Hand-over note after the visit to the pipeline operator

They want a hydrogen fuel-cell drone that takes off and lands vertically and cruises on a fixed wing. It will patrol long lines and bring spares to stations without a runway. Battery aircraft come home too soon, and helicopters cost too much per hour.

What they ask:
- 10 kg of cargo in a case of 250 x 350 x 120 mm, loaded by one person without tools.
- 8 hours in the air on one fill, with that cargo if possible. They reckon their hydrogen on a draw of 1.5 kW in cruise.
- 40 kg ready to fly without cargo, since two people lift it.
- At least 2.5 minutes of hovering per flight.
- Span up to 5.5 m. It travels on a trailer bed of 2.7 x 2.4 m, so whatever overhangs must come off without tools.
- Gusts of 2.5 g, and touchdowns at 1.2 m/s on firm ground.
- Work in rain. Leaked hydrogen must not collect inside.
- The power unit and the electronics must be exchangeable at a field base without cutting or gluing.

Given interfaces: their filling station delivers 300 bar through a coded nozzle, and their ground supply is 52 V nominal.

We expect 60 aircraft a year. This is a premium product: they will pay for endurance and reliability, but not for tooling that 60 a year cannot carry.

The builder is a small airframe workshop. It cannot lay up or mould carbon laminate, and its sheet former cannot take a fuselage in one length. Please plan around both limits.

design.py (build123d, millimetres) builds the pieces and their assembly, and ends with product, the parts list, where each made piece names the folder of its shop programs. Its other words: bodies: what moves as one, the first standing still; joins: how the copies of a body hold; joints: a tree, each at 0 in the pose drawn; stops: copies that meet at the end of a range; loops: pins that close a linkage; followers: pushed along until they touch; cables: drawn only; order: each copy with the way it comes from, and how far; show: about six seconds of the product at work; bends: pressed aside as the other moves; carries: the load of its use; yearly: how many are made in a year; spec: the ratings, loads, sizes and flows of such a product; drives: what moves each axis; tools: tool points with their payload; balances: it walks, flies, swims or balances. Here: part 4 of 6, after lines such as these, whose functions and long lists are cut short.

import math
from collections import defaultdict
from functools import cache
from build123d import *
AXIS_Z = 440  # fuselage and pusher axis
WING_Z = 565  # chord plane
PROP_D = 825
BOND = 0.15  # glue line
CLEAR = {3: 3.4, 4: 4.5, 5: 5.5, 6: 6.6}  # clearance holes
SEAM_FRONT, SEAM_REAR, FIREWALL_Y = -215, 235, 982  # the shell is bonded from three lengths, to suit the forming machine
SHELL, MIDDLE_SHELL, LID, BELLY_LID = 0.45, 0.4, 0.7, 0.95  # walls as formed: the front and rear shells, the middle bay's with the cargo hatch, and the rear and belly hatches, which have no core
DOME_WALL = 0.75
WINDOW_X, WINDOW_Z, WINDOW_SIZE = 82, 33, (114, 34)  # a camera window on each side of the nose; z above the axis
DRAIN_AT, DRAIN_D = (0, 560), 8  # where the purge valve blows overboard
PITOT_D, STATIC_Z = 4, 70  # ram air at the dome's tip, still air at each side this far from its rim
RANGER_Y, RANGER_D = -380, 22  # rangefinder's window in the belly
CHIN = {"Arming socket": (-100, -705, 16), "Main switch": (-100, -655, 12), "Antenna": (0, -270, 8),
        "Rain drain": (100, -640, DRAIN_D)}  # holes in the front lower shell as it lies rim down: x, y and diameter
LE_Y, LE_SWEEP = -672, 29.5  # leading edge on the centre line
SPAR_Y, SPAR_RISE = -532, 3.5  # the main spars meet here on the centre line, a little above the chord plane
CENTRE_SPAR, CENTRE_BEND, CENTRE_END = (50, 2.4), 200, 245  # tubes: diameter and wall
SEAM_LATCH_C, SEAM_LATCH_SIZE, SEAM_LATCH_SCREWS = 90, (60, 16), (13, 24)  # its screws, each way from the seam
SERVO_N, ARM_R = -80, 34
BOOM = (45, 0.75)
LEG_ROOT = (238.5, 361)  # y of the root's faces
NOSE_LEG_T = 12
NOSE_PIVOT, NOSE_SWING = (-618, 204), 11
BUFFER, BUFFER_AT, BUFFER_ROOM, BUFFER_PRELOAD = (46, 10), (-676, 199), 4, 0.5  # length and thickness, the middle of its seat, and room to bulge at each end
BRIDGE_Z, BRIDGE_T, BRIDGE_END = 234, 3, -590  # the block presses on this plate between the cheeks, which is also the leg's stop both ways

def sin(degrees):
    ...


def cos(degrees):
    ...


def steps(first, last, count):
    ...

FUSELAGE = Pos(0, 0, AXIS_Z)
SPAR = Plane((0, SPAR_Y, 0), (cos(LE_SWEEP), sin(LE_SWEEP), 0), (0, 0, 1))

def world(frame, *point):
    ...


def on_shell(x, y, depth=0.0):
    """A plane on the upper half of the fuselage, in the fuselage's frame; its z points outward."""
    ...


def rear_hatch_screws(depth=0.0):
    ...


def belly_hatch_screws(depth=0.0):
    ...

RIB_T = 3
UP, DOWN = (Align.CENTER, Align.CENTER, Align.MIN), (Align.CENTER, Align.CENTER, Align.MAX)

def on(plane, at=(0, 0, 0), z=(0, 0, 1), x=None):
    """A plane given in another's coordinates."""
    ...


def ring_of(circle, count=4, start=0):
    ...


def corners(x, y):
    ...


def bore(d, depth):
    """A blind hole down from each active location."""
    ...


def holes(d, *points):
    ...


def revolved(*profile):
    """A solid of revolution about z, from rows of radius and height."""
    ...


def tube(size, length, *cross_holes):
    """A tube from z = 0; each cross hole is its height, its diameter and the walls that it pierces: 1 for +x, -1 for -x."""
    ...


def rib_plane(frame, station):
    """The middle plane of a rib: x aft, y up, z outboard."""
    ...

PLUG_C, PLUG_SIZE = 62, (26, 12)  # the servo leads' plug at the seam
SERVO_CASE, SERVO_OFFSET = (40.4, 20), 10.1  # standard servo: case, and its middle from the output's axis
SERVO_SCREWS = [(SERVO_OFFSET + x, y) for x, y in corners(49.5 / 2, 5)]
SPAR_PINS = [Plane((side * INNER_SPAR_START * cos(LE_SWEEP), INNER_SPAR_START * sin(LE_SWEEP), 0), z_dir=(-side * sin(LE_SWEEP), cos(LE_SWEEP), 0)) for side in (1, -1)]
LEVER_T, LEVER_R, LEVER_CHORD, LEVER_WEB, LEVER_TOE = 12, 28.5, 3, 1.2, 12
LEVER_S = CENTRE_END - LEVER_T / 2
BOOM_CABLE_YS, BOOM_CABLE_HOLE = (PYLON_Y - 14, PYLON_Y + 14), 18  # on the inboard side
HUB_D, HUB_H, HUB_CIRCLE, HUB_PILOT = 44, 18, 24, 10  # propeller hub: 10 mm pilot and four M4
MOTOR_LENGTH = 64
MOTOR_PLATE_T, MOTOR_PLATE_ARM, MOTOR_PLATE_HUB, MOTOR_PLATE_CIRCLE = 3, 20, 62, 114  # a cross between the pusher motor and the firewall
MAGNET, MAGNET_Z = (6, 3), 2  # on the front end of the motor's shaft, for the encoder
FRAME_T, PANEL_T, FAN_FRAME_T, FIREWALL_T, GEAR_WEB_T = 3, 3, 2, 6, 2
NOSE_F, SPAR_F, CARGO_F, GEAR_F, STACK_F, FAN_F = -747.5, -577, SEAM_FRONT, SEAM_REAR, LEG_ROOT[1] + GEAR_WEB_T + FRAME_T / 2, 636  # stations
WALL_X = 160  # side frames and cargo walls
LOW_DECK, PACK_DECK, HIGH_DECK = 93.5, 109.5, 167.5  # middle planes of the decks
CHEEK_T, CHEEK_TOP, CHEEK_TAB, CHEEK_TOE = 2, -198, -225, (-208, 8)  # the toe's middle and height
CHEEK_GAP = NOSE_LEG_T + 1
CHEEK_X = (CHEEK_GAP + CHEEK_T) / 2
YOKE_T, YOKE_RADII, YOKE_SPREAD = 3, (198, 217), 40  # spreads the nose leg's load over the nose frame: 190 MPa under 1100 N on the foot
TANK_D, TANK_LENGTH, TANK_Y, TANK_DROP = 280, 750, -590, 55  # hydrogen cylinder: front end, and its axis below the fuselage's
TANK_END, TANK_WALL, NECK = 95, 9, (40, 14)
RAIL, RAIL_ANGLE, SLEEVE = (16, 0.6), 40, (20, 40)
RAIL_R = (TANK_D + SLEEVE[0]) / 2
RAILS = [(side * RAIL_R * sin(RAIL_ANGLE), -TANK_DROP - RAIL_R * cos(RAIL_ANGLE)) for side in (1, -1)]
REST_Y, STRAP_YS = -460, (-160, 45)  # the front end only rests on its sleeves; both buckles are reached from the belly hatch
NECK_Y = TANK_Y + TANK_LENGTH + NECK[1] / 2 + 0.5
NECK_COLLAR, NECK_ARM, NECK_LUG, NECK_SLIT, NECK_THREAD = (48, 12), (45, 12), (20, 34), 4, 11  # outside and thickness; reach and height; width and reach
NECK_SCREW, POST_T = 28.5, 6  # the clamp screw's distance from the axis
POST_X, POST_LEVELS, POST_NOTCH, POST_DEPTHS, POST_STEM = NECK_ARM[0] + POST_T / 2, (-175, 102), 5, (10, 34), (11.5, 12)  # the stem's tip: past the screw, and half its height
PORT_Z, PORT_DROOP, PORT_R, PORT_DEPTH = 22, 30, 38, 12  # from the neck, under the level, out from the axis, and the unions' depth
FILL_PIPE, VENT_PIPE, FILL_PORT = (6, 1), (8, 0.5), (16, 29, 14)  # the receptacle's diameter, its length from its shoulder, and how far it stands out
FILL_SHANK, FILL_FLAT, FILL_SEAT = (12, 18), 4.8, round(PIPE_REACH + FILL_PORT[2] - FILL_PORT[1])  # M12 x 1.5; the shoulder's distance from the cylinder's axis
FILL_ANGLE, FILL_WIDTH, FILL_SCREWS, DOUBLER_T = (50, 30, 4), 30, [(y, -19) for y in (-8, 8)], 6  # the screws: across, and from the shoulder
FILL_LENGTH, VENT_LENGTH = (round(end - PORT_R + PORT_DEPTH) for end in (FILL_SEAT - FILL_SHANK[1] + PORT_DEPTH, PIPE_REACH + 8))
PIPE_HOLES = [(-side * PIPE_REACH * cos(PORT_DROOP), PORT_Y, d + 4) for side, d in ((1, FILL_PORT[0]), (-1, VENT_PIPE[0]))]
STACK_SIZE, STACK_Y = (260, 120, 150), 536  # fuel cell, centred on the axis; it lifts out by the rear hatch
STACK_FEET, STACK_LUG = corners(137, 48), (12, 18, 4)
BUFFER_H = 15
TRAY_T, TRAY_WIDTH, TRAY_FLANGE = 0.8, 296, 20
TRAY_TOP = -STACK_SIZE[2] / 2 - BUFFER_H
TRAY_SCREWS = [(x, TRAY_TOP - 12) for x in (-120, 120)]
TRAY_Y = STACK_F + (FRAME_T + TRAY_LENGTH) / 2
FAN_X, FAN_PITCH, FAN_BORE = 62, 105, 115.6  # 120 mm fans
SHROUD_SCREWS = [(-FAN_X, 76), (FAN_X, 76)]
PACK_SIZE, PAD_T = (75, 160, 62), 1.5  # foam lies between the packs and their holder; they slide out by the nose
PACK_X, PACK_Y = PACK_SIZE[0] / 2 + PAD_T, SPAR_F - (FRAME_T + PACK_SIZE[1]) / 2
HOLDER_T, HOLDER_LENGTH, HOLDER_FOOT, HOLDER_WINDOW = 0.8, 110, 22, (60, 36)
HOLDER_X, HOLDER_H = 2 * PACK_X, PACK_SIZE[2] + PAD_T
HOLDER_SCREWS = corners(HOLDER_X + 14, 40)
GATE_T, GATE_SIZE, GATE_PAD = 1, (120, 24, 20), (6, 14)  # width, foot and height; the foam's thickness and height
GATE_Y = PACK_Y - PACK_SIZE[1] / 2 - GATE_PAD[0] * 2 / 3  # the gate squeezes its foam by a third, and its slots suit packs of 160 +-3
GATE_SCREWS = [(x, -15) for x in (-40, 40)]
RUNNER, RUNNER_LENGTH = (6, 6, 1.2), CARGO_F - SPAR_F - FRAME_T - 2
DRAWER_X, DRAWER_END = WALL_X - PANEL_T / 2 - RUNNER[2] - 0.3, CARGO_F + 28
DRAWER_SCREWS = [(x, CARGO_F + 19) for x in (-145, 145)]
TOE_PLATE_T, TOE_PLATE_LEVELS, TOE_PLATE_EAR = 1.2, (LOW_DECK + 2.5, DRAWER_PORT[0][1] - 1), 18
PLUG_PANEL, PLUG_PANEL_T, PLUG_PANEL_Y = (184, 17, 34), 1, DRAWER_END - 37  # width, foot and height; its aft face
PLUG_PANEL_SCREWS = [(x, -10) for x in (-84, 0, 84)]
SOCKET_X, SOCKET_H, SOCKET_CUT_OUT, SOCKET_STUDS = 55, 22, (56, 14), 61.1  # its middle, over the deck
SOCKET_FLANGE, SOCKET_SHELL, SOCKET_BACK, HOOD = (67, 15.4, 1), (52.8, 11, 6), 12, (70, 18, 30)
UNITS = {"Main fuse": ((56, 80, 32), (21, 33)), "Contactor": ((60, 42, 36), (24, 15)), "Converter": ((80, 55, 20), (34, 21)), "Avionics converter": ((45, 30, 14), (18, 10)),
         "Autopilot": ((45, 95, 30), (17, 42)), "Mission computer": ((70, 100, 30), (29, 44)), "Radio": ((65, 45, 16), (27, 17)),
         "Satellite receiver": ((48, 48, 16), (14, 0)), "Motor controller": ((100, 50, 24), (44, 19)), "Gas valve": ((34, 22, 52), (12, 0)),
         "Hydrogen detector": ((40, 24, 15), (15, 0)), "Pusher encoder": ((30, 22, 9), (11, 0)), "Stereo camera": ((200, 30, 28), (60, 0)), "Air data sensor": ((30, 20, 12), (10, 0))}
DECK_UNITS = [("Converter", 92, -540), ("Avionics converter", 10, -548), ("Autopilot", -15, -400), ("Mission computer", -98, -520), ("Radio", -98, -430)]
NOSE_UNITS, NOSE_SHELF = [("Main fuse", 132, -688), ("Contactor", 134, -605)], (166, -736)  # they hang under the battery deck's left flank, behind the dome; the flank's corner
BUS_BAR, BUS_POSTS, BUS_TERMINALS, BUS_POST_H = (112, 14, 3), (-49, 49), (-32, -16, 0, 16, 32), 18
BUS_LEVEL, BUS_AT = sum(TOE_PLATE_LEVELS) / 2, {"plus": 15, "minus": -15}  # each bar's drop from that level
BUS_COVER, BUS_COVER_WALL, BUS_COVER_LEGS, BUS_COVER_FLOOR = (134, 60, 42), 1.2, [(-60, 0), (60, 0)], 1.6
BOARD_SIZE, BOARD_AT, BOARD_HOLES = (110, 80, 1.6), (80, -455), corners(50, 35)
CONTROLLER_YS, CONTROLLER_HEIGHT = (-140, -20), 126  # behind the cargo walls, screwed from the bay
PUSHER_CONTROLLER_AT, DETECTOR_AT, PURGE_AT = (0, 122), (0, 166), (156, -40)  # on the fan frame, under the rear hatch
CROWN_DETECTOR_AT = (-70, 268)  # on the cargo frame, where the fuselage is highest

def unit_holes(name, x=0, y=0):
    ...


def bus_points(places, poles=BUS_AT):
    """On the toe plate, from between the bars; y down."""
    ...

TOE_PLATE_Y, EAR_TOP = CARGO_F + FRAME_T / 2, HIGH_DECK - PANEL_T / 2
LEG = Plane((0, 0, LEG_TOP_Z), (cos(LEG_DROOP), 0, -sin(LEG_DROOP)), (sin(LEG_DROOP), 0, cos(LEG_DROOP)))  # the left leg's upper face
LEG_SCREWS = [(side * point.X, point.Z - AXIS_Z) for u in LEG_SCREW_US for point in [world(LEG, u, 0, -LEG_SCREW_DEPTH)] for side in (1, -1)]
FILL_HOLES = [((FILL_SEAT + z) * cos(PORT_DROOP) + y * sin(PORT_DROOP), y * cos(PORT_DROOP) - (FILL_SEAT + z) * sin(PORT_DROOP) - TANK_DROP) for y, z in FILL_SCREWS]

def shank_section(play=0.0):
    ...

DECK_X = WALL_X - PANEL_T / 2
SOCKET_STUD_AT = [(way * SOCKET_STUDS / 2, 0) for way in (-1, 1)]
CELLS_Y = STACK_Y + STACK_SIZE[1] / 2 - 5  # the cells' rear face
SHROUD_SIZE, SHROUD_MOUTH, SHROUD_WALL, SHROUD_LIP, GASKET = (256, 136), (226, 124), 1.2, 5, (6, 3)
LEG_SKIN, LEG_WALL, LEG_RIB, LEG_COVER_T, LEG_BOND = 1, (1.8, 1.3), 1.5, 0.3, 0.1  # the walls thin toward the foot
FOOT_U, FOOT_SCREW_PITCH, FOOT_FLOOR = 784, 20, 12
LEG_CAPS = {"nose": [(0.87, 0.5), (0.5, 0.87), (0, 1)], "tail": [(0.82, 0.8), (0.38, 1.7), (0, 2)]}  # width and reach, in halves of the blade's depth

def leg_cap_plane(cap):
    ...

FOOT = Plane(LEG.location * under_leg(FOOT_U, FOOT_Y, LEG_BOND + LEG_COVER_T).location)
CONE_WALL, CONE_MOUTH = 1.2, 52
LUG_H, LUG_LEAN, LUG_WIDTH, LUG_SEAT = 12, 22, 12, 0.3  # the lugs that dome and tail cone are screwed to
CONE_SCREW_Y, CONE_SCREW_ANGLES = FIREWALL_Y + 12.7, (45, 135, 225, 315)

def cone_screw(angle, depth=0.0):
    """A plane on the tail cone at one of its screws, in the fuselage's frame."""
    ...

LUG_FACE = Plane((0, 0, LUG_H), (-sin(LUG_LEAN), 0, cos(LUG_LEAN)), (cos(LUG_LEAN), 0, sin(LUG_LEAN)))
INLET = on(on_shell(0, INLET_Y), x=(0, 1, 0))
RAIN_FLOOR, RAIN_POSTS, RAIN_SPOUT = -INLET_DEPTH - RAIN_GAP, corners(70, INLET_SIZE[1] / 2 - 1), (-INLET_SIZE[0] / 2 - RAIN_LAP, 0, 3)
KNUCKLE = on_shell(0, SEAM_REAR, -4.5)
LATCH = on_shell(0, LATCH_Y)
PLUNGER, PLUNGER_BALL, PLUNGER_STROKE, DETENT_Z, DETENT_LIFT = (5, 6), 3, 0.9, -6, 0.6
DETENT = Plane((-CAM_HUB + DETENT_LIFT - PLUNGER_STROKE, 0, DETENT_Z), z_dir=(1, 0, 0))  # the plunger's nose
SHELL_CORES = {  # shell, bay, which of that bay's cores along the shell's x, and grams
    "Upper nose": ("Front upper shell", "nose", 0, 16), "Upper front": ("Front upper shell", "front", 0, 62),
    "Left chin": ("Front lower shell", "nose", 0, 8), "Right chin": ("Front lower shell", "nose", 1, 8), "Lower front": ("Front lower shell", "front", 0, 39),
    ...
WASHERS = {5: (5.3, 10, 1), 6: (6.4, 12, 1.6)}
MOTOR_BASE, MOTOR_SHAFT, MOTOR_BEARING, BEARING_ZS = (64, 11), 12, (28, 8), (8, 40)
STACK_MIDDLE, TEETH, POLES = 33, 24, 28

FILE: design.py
@cache
def make_motor_rotor(motor):
    d, height, bell = motor
    rim, plate = STACK_MIDDLE - height / 2 - 3, 51
    with BuildPart() as part:
        add(revolved((0, 2), (8.5, 2), (8.5, BEARING_ZS[0] - 0.05), (MOTOR_SHAFT / 2, BEARING_ZS[0] - 0.05), (MOTOR_SHAFT / 2, plate - 2.95), (8.5, plate - 2.95),
                     (8.5, plate), (d / 2 + 3.5, plate), (d / 2 + 3.5, rim), (bell / 2, rim), (bell / 2, plate + 1), (bell / 2 - 3, plate + 4), (HUB_D / 2, plate + 4),
                     (HUB_D / 2, MOTOR_LENGTH), (HUB_PILOT / 2 - 0.02, MOTOR_LENGTH), (HUB_PILOT / 2 - 0.02, MOTOR_LENGTH + 6), (0, MOTOR_LENGTH + 6)))
        with Locations((0, 0, STACK_MIDDLE)):
            with PolarLocations(d / 2 + 2.2, POLES):  # magnets
                Box(3.2, d / 12, height)
        with Locations(*[(x, y, plate + 5) for x, y in ring_of((d + HUB_D) / 2, 8)]):
            bore((d - HUB_D) / 2 - 7, 6)
        with Locations(*[(x, y, MOTOR_LENGTH) for x, y in ring_of(HUB_CIRCLE)]):
            bore(4, 11.5)
    return part.part


BLADE = [(14, 24, 13), (45, 33, 10), (90, 58, 8), (145, 71, 7), (220, 64, 5.5), (300, 51, 4), (360, 39, 3), (398, 25, 2), (PROP_D / 2, 9, 1)]  # radius, chord, thickness
LIFT_PITCH, PUSHER_PITCH = 280, 560


@cache
def make_propeller(pitch, hand):
    """Turning right-handed (1) or left-handed (-1) about z, it blows toward +z."""
    sections = []
    for r, chord, thickness in BLADE:
        lean = math.degrees(math.atan(pitch / (math.tau * max(r, 110)))) * min(1, r / 90) ** 1.5
        plane = Plane((r, 0, HUB_H / 2), (0, -hand * cos(lean), sin(lean)), (hand, 0, 0))
        outline = [(chord * (0.1 - 0.5 * cos(a)), thickness * (sin(a) / 2 * (1 + 0.4 * cos(a)) + 0.25 * sin(a) ** 2 * (r > 50))) for a in range(0, 361, 30)]
        sections.append(Wire([Edge.make_spline([world(plane, *point) for point in face], parameters=steps(0, 1, 6)) for face in (outline[:7], outline[6:])]))
    blade = Solid.make_loft(sections)
    with BuildPart() as part:
        Cylinder(HUB_D / 2, HUB_H, rotation=(0, 0, 90), align=UP)
        with PolarLocations(0, 2):
            add(blade)
        Hole(HUB_PILOT / 2)
        with Locations(*ring_of(HUB_CIRCLE)):
            Hole(4.3 / 2)
    return part.part


SERVO_EARS, SERVO_EAR, SERVO_UP, SERVO_DOWN = 54.5, 2.5, 10, 26.7
SERVO_ARM_Z, SERVO_ARM_T = 15, 3


@cache
def make_servo_case():
    """The ears' underside lies on z = 0; the output's axis is z."""
    with BuildPart() as part:
        with BuildSketch(Plane.XY.offset(-SERVO_DOWN)):
            with Locations((SERVO_OFFSET, 0)):
                RectangleRounded(*SERVO_CASE, 1)
        extrude(amount=SERVO_UP + SERVO_DOWN)
        with BuildSketch():
            with Locations((SERVO_OFFSET, 0)):
                RectangleRounded(SERVO_EARS, SERVO_CASE[1], 1.6)
            holes(3.3, *SERVO_SCREWS)  # in brass eyelets
        extrude(amount=SERVO_EAR)
        with Locations((0, 0, SERVO_UP + 1.6)):
            Cylinder(6.5, 1.6, align=DOWN)
            bore(6, 6)
    return part.part


@cache
def make_servo_output():
    with BuildPart() as part:
        with Locations((0, 0, SERVO_ARM_Z)):
            Cylinder(5.9 / 2, 9, align=DOWN)  # 25-tooth spline
            bore(3, 6)
    return part.part


@cache
def make_servo_arm():
    with BuildPart() as part:
        with BuildSketch(Plane.XY.offset(SERVO_ARM_Z)):
            Circle(6)
            with Locations((0, -ARM_R / 2)):
                SlotCenterToCenter(ARM_R, 8, rotation=90)
            holes(3, (0, -ARM_R))
            holes(3.2, (0, 0))
        extrude(amount=SERVO_ARM_T)
        with Locations((0, 0, SERVO_ARM_Z)):
            Cylinder(4.5, 3.2, align=DOWN)
            bore(5.9, 3.2)
    return part.part


BALL_D, BALL_WIDTH = 7.94, 6


@cache
def make_rod_end():
    """The bore runs along z, the stud along +x."""
    with BuildPart() as part:
        Cylinder(6, 4.5)
        with Locations(Plane.YZ.offset(27)):
            Cylinder(1.5, 22, align=DOWN)
        Sphere(BALL_D / 2 + 0.03, mode=Mode.SUBTRACT)
    return part.part


@cache
def make_rod_end_ball():
    with BuildPart() as part:
        Sphere(BALL_D / 2)
        Box(BALL_D, BALL_D, BALL_WIDTH, mode=Mode.INTERSECT)
        Hole(3 / 2)
    return part.part


@cache
def make_seam_latch():
    """Drawn shut; x outboard from the seam. Its loop lies round the keeper's horn."""
    length, width = SEAM_LATCH_SIZE
    with BuildPart() as part:
        with BuildSketch(Plane.XZ):
            Polygon((-length / 2 - 1, 0), (-2, 0), (-2, 2), (8, 2), (8, 4), (-2, 6), (-length / 2 + 3, 6), (-length / 2 - 1, 2), align=None)
        extrude(amount=width / 2, both=True)
        with Locations((6, 0)):
            Box(6, width - 5, 20, align=(Align.MAX, Align.CENTER, Align.CENTER), mode=Mode.SUBTRACT)
        with Locations(*[(-s, 0, 6) for s in SEAM_LATCH_SCREWS]):
            CounterBoreHole(3.2 / 2, 6.5 / 2, 6 - KEEPER_T)
    return part.part


KEEPER_T = 1.2


@cache
def make_latch_keeper():
    length, width = SEAM_LATCH_SIZE
    with BuildPart() as part:
        with BuildSketch(Plane.XZ):
            Polygon((2.5, 0), (length / 2 - 1, 0), (length / 2 - 1, KEEPER_T), (6, KEEPER_T), (6, 4.6), (7, 5), (7, 5.8), (4, 5.8), (2.5, 4), align=None)
        extrude(amount=width / 2 - 3, both=True)
        with Locations(*[(s, 0) for s in SEAM_LATCH_SCREWS]):
            Hole(3.2 / 2)
    return part.part


def make_plunger_body():
    """Its nose lies on z = 0."""
    return revolved((PLUNGER_BALL / 2 + 0.02, 0), (PLUNGER[0] / 2, 0), (PLUNGER[0] / 2, -PLUNGER[1]), (0, -PLUNGER[1]), (0, 1 - PLUNGER[1]), (PLUNGER_BALL / 2 + 0.02, 1 - PLUNGER[1]))


def make_plunger_ball():
    with BuildPart() as part:
        with Locations((0, 0, PLUNGER_STROKE - PLUNGER_BALL / 2)):
            Sphere(PLUNGER_BALL / 2)
    return part.part


def make_magnet():
    with BuildPart() as part:
        Cylinder(MAGNET[0] / 2, MAGNET[1], align=DOWN)
    return part.part


@cache
def make_seam_connector(plug):
    """Glued in a rib's window, with its flange behind the rib; z points to the seam."""
    with BuildPart() as part:
        with Locations((0, 0, -RIB_T / 2)):
            Box(PLUG_SIZE[0] + 6, PLUG_SIZE[1] + 5, 1.5, align=DOWN)
            Box(PLUG_SIZE[0] - 6, PLUG_SIZE[1] - 2, 12, align=DOWN)
            Box(*PLUG_SIZE, RIB_T + 0.9, align=UP)
        with BuildSketch(Plane.XY.offset(RIB_T / 2 + 0.9)):
            Trapezoid(20 - 0.4 * plug, 8 - 0.4 * plug, 80)
        extrude(amount=4.5 if plug else -5, mode=Mode.ADD if plug else Mode.SUBTRACT)
    return part.part


def make_cylinder():
    """z from its front end to its neck, M18 x 1.5."""
    with BuildPart() as part:
        for depth, mode in ((0, Mode.ADD), (TANK_WALL, Mode.SUBTRACT)):
            with BuildSketch(Plane.XZ):
                with Locations((0, TANK_END), (0, TANK_LENGTH - TANK_END)):
                    Ellipse(TANK_D / 2 - depth, TANK_END - depth)
                with Locations((0, TANK_LENGTH / 2)):
                    Rectangle(TANK_D - 2 * depth, TANK_LENGTH - 2 * TANK_END)
                Rectangle(TANK_D, TANK_LENGTH, align=Align.MIN, mode=Mode.INTERSECT)
            revolve(axis=Axis.Z, mode=mode)
        with Locations((0, 0, TANK_LENGTH + NECK[1])):
            Cylinder(NECK[0] / 2, NECK[1] + 12, align=DOWN)
            bore(18, 40)
    return part.part


def make_regulator():
    """y points down."""
    with BuildPart() as part:
        add(revolved((0, -16), (9, -16), (9, 0), (22, 0), (22, 46), (16, 52), (16, 70), (6, 70), (6, 84), (0, 84)))
        for angle, pipe in ((PORT_DROOP, FILL_PIPE), (180 - PORT_DROOP, VENT_PIPE)):  # unions of the fill port and the relief device
            with Locations(port := Plane((0, 0, PORT_Z), z_dir=(cos(angle), sin(angle), 0))):
                Cylinder(8, PORT_R, align=UP)
            with Locations(port.offset(PORT_R)):
                bore(pipe[0], PORT_DEPTH)
        for angle, d, length in ((240, 22, 56), (300, 14, 40)):  # the cylinder valve's solenoid, and the transducer
            with Locations(Plane((0, 0, PORT_Z), z_dir=(cos(angle), sin(angle), 0))):
                Cylinder(d / 2, length, align=UP)
    return part.part


def make_fill_pipe():
    return tube(FILL_PIPE, FILL_LENGTH)


def make_vent_pipe():
    return tube(VENT_PIPE, VENT_LENGTH)


def make_fill_port():
    """With its dust cap on; its shoulder lies on z = 0."""
    r, top = FILL_PORT[0] / 2, FILL_PORT[1]
    with BuildPart() as part:
        add(revolved((0, 0), (r, 0), (r, top - 8), (r + 1, top - 8), (r + 1, top - 1), (r, top), (0, top)))
        extrude(shank_section(), amount=FILL_SHANK[1], dir=(0, 0, -1))
        with Locations(Plane((0, 0, -FILL_SHANK[1]), z_dir=(0, 0, -1))):
            bore(FILL_PIPE[0], PORT_DEPTH)
    return part.part


@cache
def make_tank_strap():
    """Round the cylinder and both rails, with its buckle toward the belly hatch."""
    centres = [(0, 0, TANK_D / 2), *[(x, y + TANK_DROP, SLEEVE[0] / 2) for x, y in sorted(RAILS)]]
    spread = math.degrees(math.acos((TANK_D - SLEEVE[0]) / 2 / RAIL_R))
    angles = [270 + rail + way * spread for rail in (-RAIL_ANGLE, RAIL_ANGLE) for way in (-1, 1)]
    turns = list(zip([angles[-1] - 360, *angles], angles))
    with BuildPart() as part:
        with BuildSketch():
            for out, mode in ((1.05, Mode.ADD), (0.05, Mode.SUBTRACT)):
                with BuildLine():
                    arcs = [CenterArc((x, y), r + out, first, last - first) for (x, y, r), (first, last) in zip([centres[k] for k in (0, 1, 0, 2)], turns)]
                    for arc, following in zip(arcs, arcs[1:] + arcs[:1]):
                        Line(arc @ 1, following @ 0)
                make_face(mode=mode)
        extrude(amount=12.5, both=True)
        with Locations(Rot(0, 0, 270) * Pos(TANK_D / 2 + 4.5, 0)):
            Box(8, 40, 32)
    return part.part


STACK_PLATE, STACK_PORT_Y, STACK_PORT_Z = 12, -30, 52
STACK_BOX = (150, 90, 38)  # its controller and converter


def make_fuel_cell():
    """Open-cathode cells between two end plates; the air passes along y."""
    length, depth, height = STACK_SIZE
    with BuildPart() as part:
        Box(length - 2 * STACK_PLATE - 4, depth - 10, height - 24)
        with GridLocations(7.6, 0, 30, 1):
            with Locations((0, -depth / 2, 0), (0, depth / 2, 0)):
                Box(2.4, 24, height - 40, mode=Mode.SUBTRACT)
        for side, port in ((-1, STACK_PORT_Z), (1, -STACK_PORT_Z)):
            with Locations((side * (length - STACK_PLATE - 4) / 2, 0, 0)):
                Box(STACK_PLATE + 4, depth, height)
            with Locations(Plane((side * length / 2, STACK_PORT_Y, port), z_dir=(side, 0, 0))):
                Cylinder(6, 12, align=UP)
        with Locations(*[Plane((0, y, z), z_dir=(1, 0, 0)) for y, z in corners(22, height / 2 - 6)]):  # tie rods
            Cylinder(2.5, length + 8)
        with Locations((0, 0, height / 2)):
            Box(length, STACK_BOX[1], 2, align=UP)
            Box(*STACK_BOX, align=UP)
        with Locations(*[(x, y, -height / 2) for x, y in corners(length / 2, STACK_FEET[-1][1])]):
            Box(4, *STACK_LUG[1:], align=UP)
        with Locations(*[(x, y, -height / 2) for x, y in STACK_FEET]):
            Box(*STACK_LUG, align=UP)
            Cylinder(CLEAR[4] / 2, STACK_LUG[2], align=UP, mode=Mode.SUBTRACT)
    return part.part


@cache
def make_rubber_mount():
    """A tapped hole at z = 0, and a stud at the other end."""
    return revolved((0, 5), (2, 5), (2, 0), (7.5, 0), (7.5, BUFFER_H), (2, BUFFER_H), (2, BUFFER_H + 8), (0, BUFFER_H + 8))


FAN_SIZE, FAN_DEPTH, FAN_HUB = 120, 38, 54


@cache
def make_fan_case():
    """The inlet face lies on z = 0."""
    with BuildPart() as part:
        with BuildSketch(Plane.XY, Plane.XY.offset(FAN_DEPTH - 5)):
            RectangleRounded(FAN_SIZE, FAN_SIZE, 6)
        extrude(amount=5)
        Cylinder(FAN_SIZE / 2 - 0.2, FAN_DEPTH, align=UP)
        Hole(FAN_BORE / 2)
        with Locations((0, 0, FAN_DEPTH)):
            Cylinder(FAN_HUB / 2, 4.5, align=DOWN)
            Box(FAN_SIZE - 2, 4.6, 4.5, align=DOWN)
            Box(4.6, FAN_SIZE - 2, 4.5, align=DOWN)
        with Locations(*corners(FAN_PITCH / 2, FAN_PITCH / 2)):
            Hole(4.3 / 2)
    return part.part


@cache
def make_fan_wheel():
    with BuildPart() as part:
        with Locations((0, 0, 1)):
            Cylinder(FAN_HUB / 2, FAN_DEPTH - 5.55, align=UP)
        with PolarLocations(40, 5):
            with Locations(Pos(0, 0, 17) * Rot(40, 0, 0)):
                Box(28, 40, 1.6)
        Cylinder(FAN_BORE / 2 - 1.5, 2 * FAN_DEPTH, mode=Mode.INTERSECT)
    return part.part


@cache
def make_battery_pack():
    with BuildPart() as part:
        Box(*PACK_SIZE, align=UP)
        fillet(part.edges().filter_by(Axis.Y), 5)
    return part.part


@cache
def make_battery_pad():
    """Stuck over a pack's top and flanks."""
    with BuildPart() as part:
        with BuildSketch(Plane.XZ):
            RectangleRounded(2 * PACK_X - 0.1, 2 * HOLDER_H, 5 + PAD_T)
            RectangleRounded(PACK_SIZE[0], 2 * PACK_SIZE[2], 5, mode=Mode.SUBTRACT)
        extrude(amount=HOLDER_LENGTH / 2 + 2, both=True)
        split(bisect_by=Plane.XY)
    return part.part


def make_stack_gasket():
    with BuildPart() as part:
        with BuildSketch():
            Rectangle(*[size - SHROUD_LIP + GASKET[0] for size in SHROUD_MOUTH])
            offset(amount=-GASKET[0], mode=Mode.SUBTRACT)
        extrude(amount=GASKET[1])
    return part.part


def make_gate_pad():
    with BuildPart() as part:
        Box(GATE_SIZE[0], *GATE_PAD, align=(Align.CENTER, Align.MIN, Align.MIN))
    return part.part


@cache
def make_grommet(hole, bore_):
    """The skin's outside lies on z = 0."""
    low, r = -SHELL - 0.2, hole / 2
    return revolved((bore_ / 2, 1.7), (r + 1, 1.7), (r + 2, 0.2), (r, 0.2), (r, low), (r + 2, low), (r + 1, low - 1.5), (bore_ / 2, low - 1.5))


@cache
def make_boom_grommet():
    """As it lies in the boom's wall: x out from the boom's axis."""
    with BuildPart() as part:
        add(Pos(0, 0, -20) * tube((BOOM[0] + 3, BOOM[1] + 3), 40))
        with Locations(Plane.YZ):
            Cylinder(BOOM_CABLE_HOLE / 2 + 1.5, BOOM[0], align=UP, mode=Mode.INTERSECT)
            Hole(BOOM_CABLE_HOLE / 2 - 2)
        add(Pos(0, 0, -20) * tube(BOOM, 40, (20, BOOM_CABLE_HOLE, 1)), mode=Mode.SUBTRACT)
    return part.part


@cache
def make_pitot_nipple():
    """Its mouth lies on z = 0."""
    seat = -DOME_WALL - 0.2
    return revolved((1, 0), (PITOT_D / 2 - 0.1, 0), (PITOT_D / 2 - 0.1, seat), (5, seat), (5, seat - 1), (1.6, seat - 1), (1.6, -12), (1, -12))


@cache
def make_unit(name):
    """A bought unit on its base, with what stands out from its case."""
    (length, width, height), _ = UNITS[name]
    with BuildPart() as part:
        with BuildSketch():
            Circle(length / 2) if name == "Satellite receiver" else RectangleRounded(length, width, 3)
        extrude(amount={"Contactor": 9, "Gas valve": 20, "Autopilot": 12}.get(name, height))
        if name in ("Contactor", "Gas valve"):
            Cylinder(width / 2, height, align=UP)
        if name == "Autopilot":
            Box(38, 38, height, align=UP)
        if name in ("Motor controller", "Converter", "Mission computer"):
            with Locations((0, 0, height)):
                with GridLocations(0, 6, 1, width // 6 - 1):
                    Box(length, 4, 7, align=DOWN, mode=Mode.SUBTRACT)
        if name == "Stereo camera":
            with Locations((-WINDOW_X, 0, height), (WINDOW_X, 0, height)):
                Cylinder(10, 12, align=UP)
        with Locations(*[Plane((x, y, 0), z_dir=(0, 0, -1)) for x, y in unit_holes(name)]):
            bore(3, 7)
    return part.part


@cache
def make_bus_post():
    return revolved((0, 7), (2, 7), (2, 0), (7, 0), (6, BUS_POST_H / 2), (7, BUS_POST_H), (2, BUS_POST_H), (2, BUS_POST_H - 7), (0, BUS_POST_H - 7))


SOCKET_TOP = SOCKET_FLANGE[2] + SOCKET_SHELL[2]


def socket_shell(play=0.0):
    with BuildSketch() as sketch:
        Trapezoid(SOCKET_SHELL[0] + 2 * play, SOCKET_SHELL[1] + 2 * play, 80)
        fillet(sketch.vertices(), 2 + play)
    return sketch.sketch


@cache
def make_deck_socket():
    """Its flange lies on z = 0; the two screw locks have a stud behind it."""
    with BuildPart() as part:
        with BuildSketch():
            RectangleRounded(*SOCKET_FLANGE[:2], 1)
        extrude(amount=SOCKET_FLANGE[2])
        Box(SOCKET_CUT_OUT[0] - 2, SOCKET_CUT_OUT[1] - 1, SOCKET_BACK, align=DOWN)
        extrude(socket_shell(), amount=SOCKET_TOP, dir=(0, 0, 1))
        with Locations(*SOCKET_STUD_AT):
            Cylinder(3 / 2, 7, align=DOWN)
            Cylinder(5 / 2, SOCKET_TOP, align=UP)
            with Locations((0, 0, SOCKET_TOP)):
                bore(3, SOCKET_SHELL[2])
    return part.part


@cache
def make_deck_plug():
    """From its socket's flange; the leads leave by the hood's outer end."""
    with BuildPart() as part:
        with BuildSketch(Plane.XY.offset(SOCKET_TOP)):
            RectangleRounded(*HOOD[:2], 2)
        extrude(amount=HOOD[2])
        with BuildSketch(Plane.XY.offset(SOCKET_TOP)):
            add(socket_shell(0.7))
            add(socket_shell(0.1), mode=Mode.SUBTRACT)
        extrude(amount=0.5 - SOCKET_SHELL[2])
        with Locations(*SOCKET_STUD_AT):
            Hole(CLEAR[3] / 2)
    return part.part

def make_rangefinder():
    """z points out through the belly, from the skin's inside."""
    return revolved((0, 1), (RANGER_D / 2 - 0.3, 1), (RANGER_D / 2 - 0.3, 0), (15, 0), (15, -26), (0, -26))


PANEL_SEAT = -SHELL - 0.3  # the chin's fittings are bedded in sealant; z points out from the skin's outside


def make_arming_socket():
    r = CHIN["Arming socket"][2] / 2 - 0.1
    return revolved((0, -20), (r, -20), (r, PANEL_SEAT - 2), (r + 3, PANEL_SEAT - 2), (r + 3, PANEL_SEAT), (r, PANEL_SEAT), (r, 2), (5.5, 2), (5.5, -4), (6.2, -4), (6.2, -6),
                    (5.5, -6), (5.5, -10), (0, -10))


def make_arming_plug():
    return revolved((0, -10), (5.5, -10), (5.5, -5.9), (6, -5.2), (6, -4.8), (5.5, -4.1), (5.5, 2), (7.5, 2), (6, 12), (7.5, 18), (7.5, 20), (0, 20))


def make_main_switch():
    r = CHIN["Main switch"][2] / 2 - 0.1
    with BuildPart() as part:
        add(revolved((0, PANEL_SEAT), (r, PANEL_SEAT), (r, 8), (3, 11), (3, 22), (2, 24), (0, 24)))
        with Locations((0, 0, PANEL_SEAT)):
            Box(16, 26, 22, align=DOWN)
    return part.part


def make_antenna():
    r = CHIN["Antenna"][2] / 2 - 0.1
    return revolved((0, -12), (r, -12), (r, BOND), (14, BOND), (14, 4), (8, 10), (6, 56), (4, 60), (0, 60))


# ================================================================ Assembly

PLACES, BODIES, JOINS, JOINTS, DRIVES, LOOPS = defaultdict(list), defaultdict(list, airframe=[]), [], [], [], []
X, Y, Z = Vector(1, 0, 0), Vector(0, 1, 0), Vector(0, 0, 1)
SIDES = {1: "left", -1: "right"}


def xyz(vector):
    return [round(value, 4) for value in Vector(vector)]


def copy(piece, place, body=None):
    PLACES[piece].append(place.location if isinstance(place, Plane) else place)
    name = f"{piece}-{len(PLACES[piece])}"
    if body:
        BODIES[body].append(name)
    return name


def join(kind, first, *others):
    JOINS.extend([first, other, kind] for other in others)


class Steps(list):
    """An order of assembly."""

    def put(self, copies, way=None, travel=None, **words):
        self.append({"put": copies if isinstance(copies, list) else [copies], **({"from": xyz(way), "travel": round(travel)} if travel else {}), **words})
        return copies

    def add(self, piece, place, way=None, travel=None, body=None, **words):
        return self.put(copy(piece, place, body), way, travel, **words)

    def each(self, piece, planes, travel, body=None):
        """Copies that come in along their own z."""
        return self.put([copy(piece, plane, body) for plane in planes], planes[0].z_dir, travel)

    def group(self, name, steps, way=None, travel=None, **words):
        self.append({"group": name, "steps": steps})
        self.put("@" + name, way, travel, **words)


def hinge(name, moves, plane, parent="airframe", **words):
    JOINTS.append({"name": name, "type": "hinge", "on": parent, "moves": moves, "at": xyz(plane.origin), "axis": xyz(plane.z_dir), **words})


def over(plane, points, z, way=1):
    """Planes at points of a face, pointing with it (1) or against it (-1)."""
    return [on(plane, (x, y, z), (0, 0, way)) for x, y in points]


def on_side(plane, side, flip="y"):
    """A left-hand place, or its mirror image on the right; flip is the axis of the piece that is then turned round."""
    if side > 0:
        return plane
    origin, x, z = (Vector(-v.X, v.Y, v.Z) for v in (plane.origin, plane.x_dir, plane.z_dir))
    return Plane(origin, -x if flip == "x" else x, -z if flip == "z" else z)


def frame_plane(station):
    return Plane((0, station, AXIS_Z), X, -Y)


def wall_plane(x):
    return Plane((x, 0, AXIS_Z), Y, X)


def deck_plane(level):
    return Plane((0, 0, AXIS_Z + level), X, Z)


def fit_unit(steps, name, plane, x, y, thickness, way=1, screw="Unit screw, thread lock"):
    """A bought unit on one face of a panel, screwed from the other."""
    seat = on(plane, (x, y, way * thickness / 2), (0, 0, way))
    unit = steps.add(name, seat, seat.z_dir, 60)
    steps.each(screw, over(seat, unit_holes(name), -thickness, -1), 20)
    return unit


def fit_nut_plates(steps, skin_, planes, depth):
    for plane in planes:
        join("glue", skin_, steps.add("Nut plate", plane.offset(-depth), -plane.z_dir, 20))


def fit_cores(steps, skin_, place, way, body=None):
    """Laid into a shell from its open side."""
    for name, (piece, *_) in SHELL_CORES.items():
        if skin_.startswith(piece):
            join("glue", skin_, steps.add(name + " core", place, way, 320, body))


def motor_copies(kind, seat, hub, body):
    parts = [copy(kind + " stator", seat), copy(kind + " winding", seat), *[copy(kind + " bearing", seat.offset(z)) for z in BEARING_ZS]]
    return parts, copy(kind + " rotor", hub, body)


ORDER = Steps()

# ---- Skeleton, from the centre spar aft
FRAMES = {name: frame_plane(station) for name, station in (("Nose frame", NOSE_F), ("Spar frame", SPAR_F), ("Cargo frame", CARGO_F), ("Gear frame", GEAR_F),
                                                          ("Stack frame", STACK_F), ("Fan frame", FAN_F), ("Firewall", FIREWALL_Y - FIREWALL_T / 2))}
centre_spar = ORDER.add("Centre spar", CENTRE := Pos(0, SPAR_Y, WING_Z + SPAR_RISE))
for plane in SPAR_PINS:
    join("press", centre_spar, *ORDER.each("Spar pin", [Plane(CENTRE * plane.location).offset(-CENTRE_SPAR[0] / 2)], 60))
side_frames = []
for side in SIDES:
    steps_ = Steps()
    side_frames.append(steps_.add("Side frame", wall_plane(side * WALL_X)))
    runner = Plane((side * DECK_X, (SPAR_F + CARGO_F) / 2, AXIS_Z + EAR_TOP + RUNNER[0] / 2 - RUNNER[2]), Z * -side, Y)
    join("glue", side_frames[-1], steps_.add("Deck runner", runner, X * -side, 20))
    ORDER.group(SIDES[side] + " side frame", steps_, (side * cos(LE_SWEEP), sin(LE_SWEEP), 0), 200)
LEVER = Plane(Pos(0, 0, WING_Z + SPAR_RISE) * rib_plane(SPAR, LEVER_S).location)
levers = []
for side in SIDES:
    plane, away = on_side(LEVER, side, "z"), on_side(LEVER, side)
    levers.append(ORDER.add("Spar lever", plane, path=[xyz(away.z_dir * (LEVER_T + 3)), xyz(away.x_dir * -200)]))
join("glue", centre_spar, *side_frames, *levers)
spar_frame = ORDER.add("Spar frame", FRAMES["Spar frame"], -Y, 60)

rails = ORDER.each("Tank rail", [Plane((x, SPAR_F - FRAME_T / 2, AXIS_Z + z), X, Y) for x, z in RAILS], 400)


def fit_sleeves(*stations):
    for y in stations:
        sleeves = ORDER.each("Rail sleeve", [Plane((x, y - SLEEVE[1] / 2, AXIS_Z + z), X, Y) for x, z in RAILS], GEAR_F + 40 - y)
        for sleeve, rail in zip(sleeves, rails):
            join("glue", sleeve, rail)


fit_sleeves(REST_Y)
bulkhead, toes, DECK = Steps(), Steps(), deck_plane(HIGH_DECK)
cargo_frame = bulkhead.add("Cargo frame", FRAMES["Cargo frame"])
fit_unit(bulkhead, "Hydrogen detector", FRAMES["Cargo frame"], *CROWN_DETECTOR_AT, FRAME_T)
toe_plate = toes.add("Toe plate", Pos(0, TOE_PLATE_Y, AXIS_Z))
fit_nut_plates(toes, toe_plate, over(DECK, DRAWER_SCREWS, -PANEL_T / 2), TOE_PLATE_T)
bulkhead.group("toe plate", toes, Y, 40)
BUS = Plane((0, TOE_PLATE_Y + TOE_PLATE_T, AXIS_Z + BUS_LEVEL), X, Y)
bulkhead.each("Bus post", over(BUS, bus_points(BUS_POSTS), 0), 30)
bulkhead.each("Deck screw, nylon patch", over(BUS, bus_points(BUS_POSTS), -TOE_PLATE_T - FRAME_T, -1), 20)
fit_nut_plates(bulkhead, cargo_frame, over(BUS, BUS_COVER_LEGS, 0), TOE_PLATE_T + FRAME_T)
ORDER.group("cargo frame", bulkhead, Y, 480)
fit_sleeves(*STRAP_YS)
cargo_floor = ORDER.add("Cargo floor", deck_plane(LOW_DECK), Y, 480)
cargo_walls = []
for side in SIDES:
    wall = Steps()
    cargo_walls.append(wall.add("Cargo wall", wall_plane(side * WALL_X)))
    for y in CONTROLLER_YS:
        fit_unit(wall, "Motor controller", wall_plane(side * WALL_X), y, CONTROLLER_HEIGHT, PANEL_T, side)
    ORDER.group(SIDES[side] + " cargo wall", wall, Y, 480)
bulkhead, GEAR_WALL, TANK = Steps(), FRAMES["Gear frame"], Plane((0, TANK_Y, AXIS_Z - TANK_DROP), X, Y)
REGULATOR = TANK.offset(TANK_LENGTH + NECK[1])


def radial(angle, r):
    """A plane on the regulator, facing away from its axis."""
    return on(REGULATOR, (0, 0, PORT_Z), (cos(angle), sin(angle), 0), (0, 0, 1)).offset(r)


gear_frame = bulkhead.add("Gear frame", GEAR_WALL)
join("glue", bulkhead.add("Fill port doubler", GEAR_WALL.offset((FRAME_T + DOUBLER_T) / 2), -Y, 20), gear_frame, rails[0])
bulkhead.add("Fill port bracket", FILL := radial(PORT_DROOP, FILL_SEAT), -Y, 20)
bulkhead.each("Washer M5", over(GEAR_WALL, FILL_HOLES, -FRAME_T / 2, -1), 20)
bulkhead.each("Bracket screw", over(GEAR_WALL, FILL_HOLES, -FRAME_T / 2 - WASHERS[5][2], -1), 30)
bulkhead.each("Lock nut M5", over(GEAR_WALL, FILL_HOLES, FRAME_T / 2 + DOUBLER_T + FILL_ANGLE[2]), 10)
ORDER.group("gear frame", bulkhead, Y, 80)
front_web = ORDER.add("Gear web", frame_plane(LEG_ROOT[0] - GEAR_WEB_T / 2), Y, 60)
for side in SIDES:
    join("glue", ORDER.add("Neck post", wall_plane(side * POST_X), Y, 100), gear_frame, front_web)
join("glue", spar_frame, *side_frames, *rails)
join("glue", cargo_frame, *side_frames, *levers, *rails, cargo_floor, *cargo_walls, toe_plate)
join("glue", toe_plate, *levers)
join("glue", gear_frame, *rails, cargo_floor, *cargo_walls, front_web)
join("glue", cargo_floor, *cargo_walls)

# ---- Nose bay
holder, PACK_SEAT = Steps(), on(deck_plane(PACK_DECK), (0, PACK_Y, PANEL_T / 2))
GATE = on(PACK_SEAT, (0, GATE_Y - PACK_Y, 0))
battery_deck = holder.add("Battery deck", deck_plane(PACK_DECK))
holder.add("Battery holder", PACK_SEAT, Z, 80)
holder.each("Button screw M4 x 10", over(PACK_SEAT, HOLDER_SCREWS, HOLDER_T), 80)
holder.each("Lock nut M4", over(PACK_SEAT, HOLDER_SCREWS, -PANEL_T, -1), 20)
for name, x, y in NOSE_UNITS:
    fit_unit(holder, name, deck_plane(PACK_DECK), x, y, PANEL_T, -1)
ORDER.group("battery holder", holder, -Y, 200)
fork = Steps()
bridge = fork.add("Nose leg bridge", Pos(0, 0, BRIDGE_Z))
cheeks = [fork.add("Nose leg cheek", wall_plane(side * CHEEK_X), X * side, 20) for side in SIDES]
join("glue", bridge, *cheeks)
ORDER.group("nose leg's fork", fork, -Y, 200)
nose_frame = ORDER.add("Nose frame", FRAMES["Nose frame"], -Y, 60)
join("glue", ORDER.add("Nose leg yoke", frame_plane(NOSE_F - (FRAME_T + YOKE_T) / 2), -Y, 60), nose_frame, *cheeks)
fit_nut_plates(ORDER, battery_deck, over(GATE, GATE_SCREWS, 0), PANEL_T)
for frame in (nose_frame, spar_frame):
    join("glue", frame, battery_deck, *cheeks)

# ---- Fuel cell bay
power, STACK = Steps(), Plane((0, STACK_Y, AXIS_Z))
power.add("Power tray", Plane((0, TRAY_Y, AXIS_Z + TRAY_TOP)))
power.put([copy("Rubber mount", plane) for plane in over(STACK, STACK_FEET, TRAY_TOP + BUFFER_H, -1)], Z, 40)
power.each("Lock nut M4", over(STACK, STACK_FEET, TRAY_TOP - TRAY_T, -1), 20)

front = Steps()
stack_frame = front.add("Stack frame", FRAMES["Stack frame"])
join("glue", stack_frame, rear_web := front.add("Gear web", frame_plane(LEG_ROOT[1] + GEAR_WEB_T / 2), -Y, 20))
power.group("stack frame", front, -Y, 60)

back, FAN_WALL = Steps(), FRAMES["Fan frame"]
fan_frame = back.add("Fan frame", FAN_WALL)
for name, at in (("Motor controller", PUSHER_CONTROLLER_AT), ("Hydrogen detector", DETECTOR_AT), ("Gas valve", PURGE_AT)):
    fit_unit(back, name, FAN_WALL, *at, FAN_FRAME_T)
for x in (-FAN_X, FAN_X):
    seat = on(FAN_WALL, (x, 0, -FAN_FRAME_T / 2), (0, 0, -1))
    back.put([copy("Fan case", seat), copy("Fan wheel", seat)], Y, 60)
    back.each("Fan screw", over(seat, corners(FAN_PITCH / 2, FAN_PITCH / 2), -FAN_FRAME_T, -1), 30)
back.add("Fan shroud", FAN_WALL.offset(FAN_FRAME_T / 2), -Y, 60)
back.each("Tapping screw", over(FAN_WALL, SHROUD_SCREWS, -FAN_FRAME_T / 2, -1), 60)
power.group("fan frame", back, Y, 100)
for frame, way, thickness in (("Stack frame", 1, FRAME_T), ("Fan frame", -1, FAN_FRAME_T)):
    power.each("Button screw M4 x 10", over(FRAMES[frame], TRAY_SCREWS, way * thickness / 2, way), 30)
    power.each("Lock nut M4", over(FRAMES[frame], TRAY_SCREWS, -way * (thickness / 2 + TRAY_T), -way), 20)

# ---- Legs
for side in SIDES:
    leg, foot = Steps(), on_side(FOOT, side)
    blade = leg.add(SIDES[side].title() + " leg", on_side(LEG, side, "x"))
    join("glue", blade, leg.add("Leg cover", on_side(on(FOOT, (0, 0, -LEG_COVER_T / 2), (0, 0, -1)), side, "z"), foot.z_dir, 30))
    for cap in LEG_CAPS:
        edge = on_side(Plane(LEG.location * leg_cap_plane(cap).location), side)
        join("glue", blade, leg.add("Leg " + cap, edge, edge.z_dir, 20))
    leg.add("Foot", foot, foot.z_dir, 30)
    leg.each("Foot screw, nylon patch", over(foot, [(0, way * FOOT_SCREW_PITCH / 2) for way in (-1, 1)], FOOT_FLOOR), 60)
    ORDER.group(SIDES[side] + " leg", leg, Y, 60)
ORDER.each("Leg screw, thread lock", over(frame_plane(LEG_ROOT[0]), LEG_SCREWS, GEAR_WEB_T), 30)
ORDER.group("fuel cell bay", power, Y, 100)
ORDER.each("Leg screw, thread lock", over(frame_plane(LEG_ROOT[1]), LEG_SCREWS, -GEAR_WEB_T, -1), 30)
blade, NOSE_LEG_AT = Steps(), Plane((0, 0, 0), Y, X)
PIVOT = on(NOSE_LEG_AT, (*NOSE_PIVOT, 0), (0, 0, -1))
nose_leg = blade.add("Nose leg", NOSE_LEG_AT, body="nose leg")
buffer = blade.add("Nose leg buffer", on(NOSE_LEG_AT, (*BUFFER_AT, 0)), Z, 40, "nose leg")
join("glue", nose_leg, buffer, *blade.each("Nose leg bush", [PIVOT.offset(-NOSE_LEG_T / 2)], 20, "nose leg"))
blade.each("Nose leg spacer", [PIVOT.offset(-CHEEK_GAP / 2)], 20)
ORDER.group("nose leg", blade, -Z, 100)
hinge("nose leg", "nose leg", PIVOT, range=[0, NOSE_SWING], holds_by=[buffer, bridge])
bolts, grip = [(NOSE_PIVOT[0], NOSE_PIVOT[1] - AXIS_Z)], CHEEK_GAP / 2 + CHEEK_T
for way in (1, -1):
    ORDER.each("Washer M6", over(wall_plane(0), bolts, way * grip, way), 20)
ORDER.each("Nose leg bolt", over(wall_plane(0), bolts, grip + WASHERS[6][2]), 40)
ORDER.each("Lock nut M6", over(wall_plane(0), bolts, -grip - WASHERS[6][2], -1), 20)

# ---- Lower shells and firewall
BELLY = on(Plane(FUSELAGE), z=(0, 0, -1), x=(-1, 0, 0))


def on_belly(plane):
    return Plane(BELLY.location * plane.location)


def fit_strips(steps, bay):
    return [steps.add(bay + " joining strip", FUSELAGE * Rot(0, side * 90, 0), *((Z, 20) if bay == "Middle" else (X * side, 20))) for side in SIDES]


front_strips, rear_strips = fit_strips(ORDER, "Front"), fit_strips(ORDER, "Rear")
chin, CHIN_AT, CHIN_WAY = Steps(), {name: on_belly(on_shell(x, y)) for name, (x, y, _) in CHIN.items()}, (0, -0.6, -0.8)
front_lower = chin.add("Front lower shell", BELLY)
fit_cores(chin, front_lower, BELLY, Z)
join("glue", front_lower, chin.add("Rangefinder", RANGER := on_belly(on_shell(0, RANGER_Y, SHELL + 0.45)), Z, 340))
socket, plug = chin.put([copy(name, CHIN_AT["Arming socket"]) for name in ("Arming socket", "Arming plug")], -CHIN_AT["Arming socket"].z_dir, 60)
join("snap", plug, socket)
join("glue", front_lower, socket, chin.add("Main switch", CHIN_AT["Main switch"], -CHIN_AT["Main switch"].z_dir, 60), *chin.each("Antenna", [CHIN_AT["Antenna"]], 30))
chin.each("Hose grommet", [CHIN_AT["Rain drain"]], 20)
ORDER.group("chin", chin, CHIN_WAY, 500)
join("glue", nose_leg, ORDER.add("Nose shoe", NOSE_LEG_AT, CHIN_WAY, 30, "nose leg"))
bottom = Steps()
rear_lower = bottom.add("Rear lower shell", BELLY)
fit_cores(bottom, rear_lower, BELLY, Z)
ORDER.group("rear bottom", bottom, Y, 780)
ORDER.each("Hose grommet", [DRAIN := on_belly(on_shell(*DRAIN_AT))], 20)
belly, BELLY_SCREWS = Steps(), [on_belly(plane) for plane in belly_hatch_screws()]
belly_shell = belly.add("Belly shell", BELLY)
fit_cores(belly, belly_shell, BELLY, Z)
fit_nut_plates(belly, belly_shell, BELLY_SCREWS, MIDDLE_SHELL + 0.25)
middle_strips = fit_strips(belly, "Middle")
for name, (x, y, _) in zip(("Fill port grommet", "Vent pipe grommet"), PIPE_HOLES):
    belly.each(name, [on_belly(on_shell(x, y))], 20)
ORDER.group("belly", belly, -Z, 320)

wall, WALL = Steps(), FRAMES["Firewall"]
firewall = wall.add("Firewall", WALL)
fit_nut_plates(wall, firewall, over(WALL, ring_of(MOTOR_PLATE_CIRCLE), -FIREWALL_T / 2, -1), FIREWALL_T)


def fit_lugs(steps, frame, seats, way):
    """Lugs under a cover's screws; gives the planes of the lugs' faces."""
    heads = []
    for seat in seats:
        out = Vector(seat.origin.X, 0, seat.origin.Z - AXIS_Z).normalized()
        lug = Plane(seat.origin - way * LUG_H, out, way)
        face = Plane(lug.location * LUG_FACE.location)
        join("glue", frame, name := steps.add("Cover lug", lug, way, 30))
        join("press", name, *steps.each("Insert", [face], 20))  # a knurled insert that is melted in
        heads.append(face)
    return heads


CONE_SEAT, DOME_SEAT = CONE_WALL + LUG_SEAT, DOME_WALL + LUG_SEAT
cone_screws = fit_lugs(wall, firewall, [Plane(FUSELAGE * cone_screw(angle, CONE_SEAT).location) for angle in CONE_SCREW_ANGLES], Y)
ORDER.group("firewall", wall, Y, 60)
join("glue", front_lower, nose_frame, spar_frame, cargo_frame, *cheeks, *front_strips)
join("glue", rear_lower, gear_frame, stack_frame, fan_frame, firewall, *rear_strips)
join("glue", belly_shell, front_lower, rear_lower, *middle_strips)

# ---- Hydrogen cylinder, in through the nose
tank, NECK_AT = Steps(), TANK.offset(NECK_Y - TANK_Y)
cylinder = tank.add("Hydrogen cylinder", TANK)
join("clamp", *tank.each("Neck collar", [NECK_AT], 30), cylinder)
regulator, = tank.each("Regulator", [REGULATOR], 40)
tank.each("Collar screw, nylon patch", [on(NECK_AT, (NECK_LUG[0] / 2, NECK_SCREW, 0), (1, 0, 0))], 30)
ORDER.group("cylinder", tank, -Y, 1060)
for side in SIDES:
    seat = on(NECK_AT, (side * (NECK_ARM[0] + POST_T), 0, 0), (side, 0, 0))
    for name, plane in (("Washer M6", seat), ("Neck screw, thread lock", seat.offset(WASHERS[6][2]))):
        ORDER.add(name, plane, path=[[side * 20, 0, 0], [0, 0, -300]])  # by the belly hatch
for pair, y in enumerate(STRAP_YS, 1):
    strap = ORDER.add("Tank strap", Plane((0, y, AXIS_Z - TANK_DROP), X, -Y), in_place="opened")
    join("tie", strap, cylinder, *[f"Rail sleeve-{2 * pair + k}" for k in (1, 2)])  # drawn tight by its buckle

line = Steps()
fill_pipe = line.add("Fill pipe", radial(PORT_DROOP, PORT_R - PORT_DEPTH))
join("crimp", fill_pipe, *line.each("Fill port", [FILL], 40))
ORDER.each("Fill port nut", [on(FILL, (0, 0, -FILL_ANGLE[2]), (0, 0, -1))], 20)  # the pipe passes through it on its way in
ORDER.group("fill line", line, FILL.z_dir, 260)
vent_pipe, = ORDER.each("Vent pipe", [radial(180 - PORT_DROOP, PORT_R - PORT_DEPTH)], 260)
join("crimp", regulator, fill_pipe, vent_pipe)  # by the ferrules of compression unions, whose nuts are not drawn

# ---- Upper shells
top, INLET_AT = Steps(), Plane(FUSELAGE * INLET.location)
front_upper = top.add("Front upper shell", FUSELAGE)
fit_cores(top, front_upper, FUSELAGE, -Z)
join("glue", top.add("Air inlet", INLET_AT, -Z, 340), front_upper, top.add("Rain tray", INLET_AT.offset(RAIN_FLOOR), -Z, 340))
ORDER.group("front top", top, Z, 320)
top = Steps()
rear_upper = top.add("Rear upper shell", FUSELAGE)
fit_cores(top, rear_upper, FUSELAGE, -Z)
HATCH_SCREWS = [Plane(FUSELAGE * plane.location) for plane in rear_hatch_screws()]
fit_nut_plates(top, rear_upper, HATCH_SCREWS, SHELL + 0.25)
ORDER.group("rear top", top, Z, 320)

# ---- What is changed in service: bus and avionics by the cargo hatch, the stack by the rear hatch, packs and main fuses by the nose
BUS_TOP = BUS_POST_H + BUS_BAR[2]
for pole, drop in BUS_AT.items():
    bar, terminals = Steps(), bus_points(BUS_TERMINALS, [pole])
    bar.add("Bus bar", on(BUS, (0, drop, BUS_TOP - BUS_BAR[2] / 2)))
    bar.each("Terminal screw", over(BUS, terminals, BUS_TOP), 30)
    bar.each("Lock nut M5", over(BUS, terminals, BUS_POST_H, -1), 20)
    ORDER.group(pole + " bar", bar, Y, 60)
ORDER.each("Post screw, thread lock", over(BUS, bus_points(BUS_POSTS), BUS_TOP), 30)
ORDER.add("Bus cover", BUS, Y, 60)
ORDER.each("Deck screw, nylon patch", over(BUS, BUS_COVER_LEGS, BUS_COVER_FLOOR), 60)

avionics, MOUTH = Steps(), on(DECK, (0, PLUG_PANEL_Y, PANEL_T / 2))
SOCKETS = {side: on(MOUTH, (side * SOCKET_X, 0, SOCKET_H), (0, 1, 0)) for side in SIDES}
avionics.add("Avionics deck", DECK)
for name, x, y in DECK_UNITS:
    fit_unit(avionics, name, DECK, x, y, PANEL_T)
avionics.add("Plug panel", MOUTH, Z, 40)
avionics.each("Button screw M4 x 10", over(MOUTH, PLUG_PANEL_SCREWS, PLUG_PANEL_T), 50)
avionics.each("Lock nut M4", over(MOUTH, PLUG_PANEL_SCREWS, -PANEL_T, -1), 20)
for side, seat in SOCKETS.items():
    avionics.each(SIDES[side].title() + " deck socket", [seat], 30)
    avionics.each("Lock nut M3", over(seat, SOCKET_STUD_AT, -PLUG_PANEL_T, -1), 20)
BOARD = on(DECK, (*BOARD_AT, PANEL_T / 2 + 6))
avionics.each("Board spacer", over(BOARD, BOARD_HOLES, -6), 60)
avionics.add("Power board", BOARD, Z, 60)
avionics.each("Board screw", over(BOARD, BOARD_HOLES, BOARD_SIZE[2]), 60)
avionics.each("Lock nut M3", over(BOARD, BOARD_HOLES, -6 - PANEL_T, -1), 20)
ORDER.group("avionics", avionics, path=[[0, DRAWER_END - SPAR_F + 2, 0], [0, 0, 200]])
ORDER.each("Deck screw, nylon patch", over(DECK, DRAWER_SCREWS, PANEL_T / 2), 30)
for side, seat in SOCKETS.items():
    ORDER.each(SIDES[side].title() + " deck plug", [seat], 30)
    ORDER.each("Plug screw, nylon patch", over(seat, SOCKET_STUD_AT, SOCKET_TOP + HOOD[2]), 50)

stack = Steps()
join("glue", stack.add("Fuel cell", STACK), stack.add("Stack gasket", Plane((0, CELLS_Y, AXIS_Z), X, Y), Y, 30))
ORDER.group("fuel cell", stack, path=[[0, -3, 0], [0, 0, 340]])
ORDER.each("Mount screw, thread lock", over(STACK, STACK_FEET, STACK_LUG[2] - STACK_SIZE[2] / 2), 30)

for side in SIDES:
    pack, seat = Steps(), on(PACK_SEAT, (side * PACK_X, 0, 0))
    join("glue", pack.add("Battery pack", seat), pack.add("Battery pad", seat, Z, 80))
    ORDER.group(SIDES[side] + " pack", pack, -Y, 200)
gate = Steps()
join("glue", gate.add("Battery gate", GATE), gate.add("Gate pad", GATE.offset(5), Y, 20))
ORDER.group("battery gate", gate, -Y, 40)
ORDER.each("Deck screw, nylon patch", over(GATE, GATE_SCREWS, GATE_T), 20)

# ---- Cargo hatch
lid, KNUCKLE_AT, LATCH_AT = Steps(), Plane(FUSELAGE * KNUCKLE.location), Plane(FUSELAGE * LATCH.location)
PLUNGER_AT = Plane(LATCH_AT.location * DETENT.location)
cargo_hatch = lid.add("Cargo hatch", FUSELAGE, body="hatch")
fit_cores(lid, cargo_hatch, FUSELAGE, -Z, "hatch")
latch_plate = lid.add("Latch plate", LATCH_AT, -LATCH_AT.z_dir, 30, "hatch")
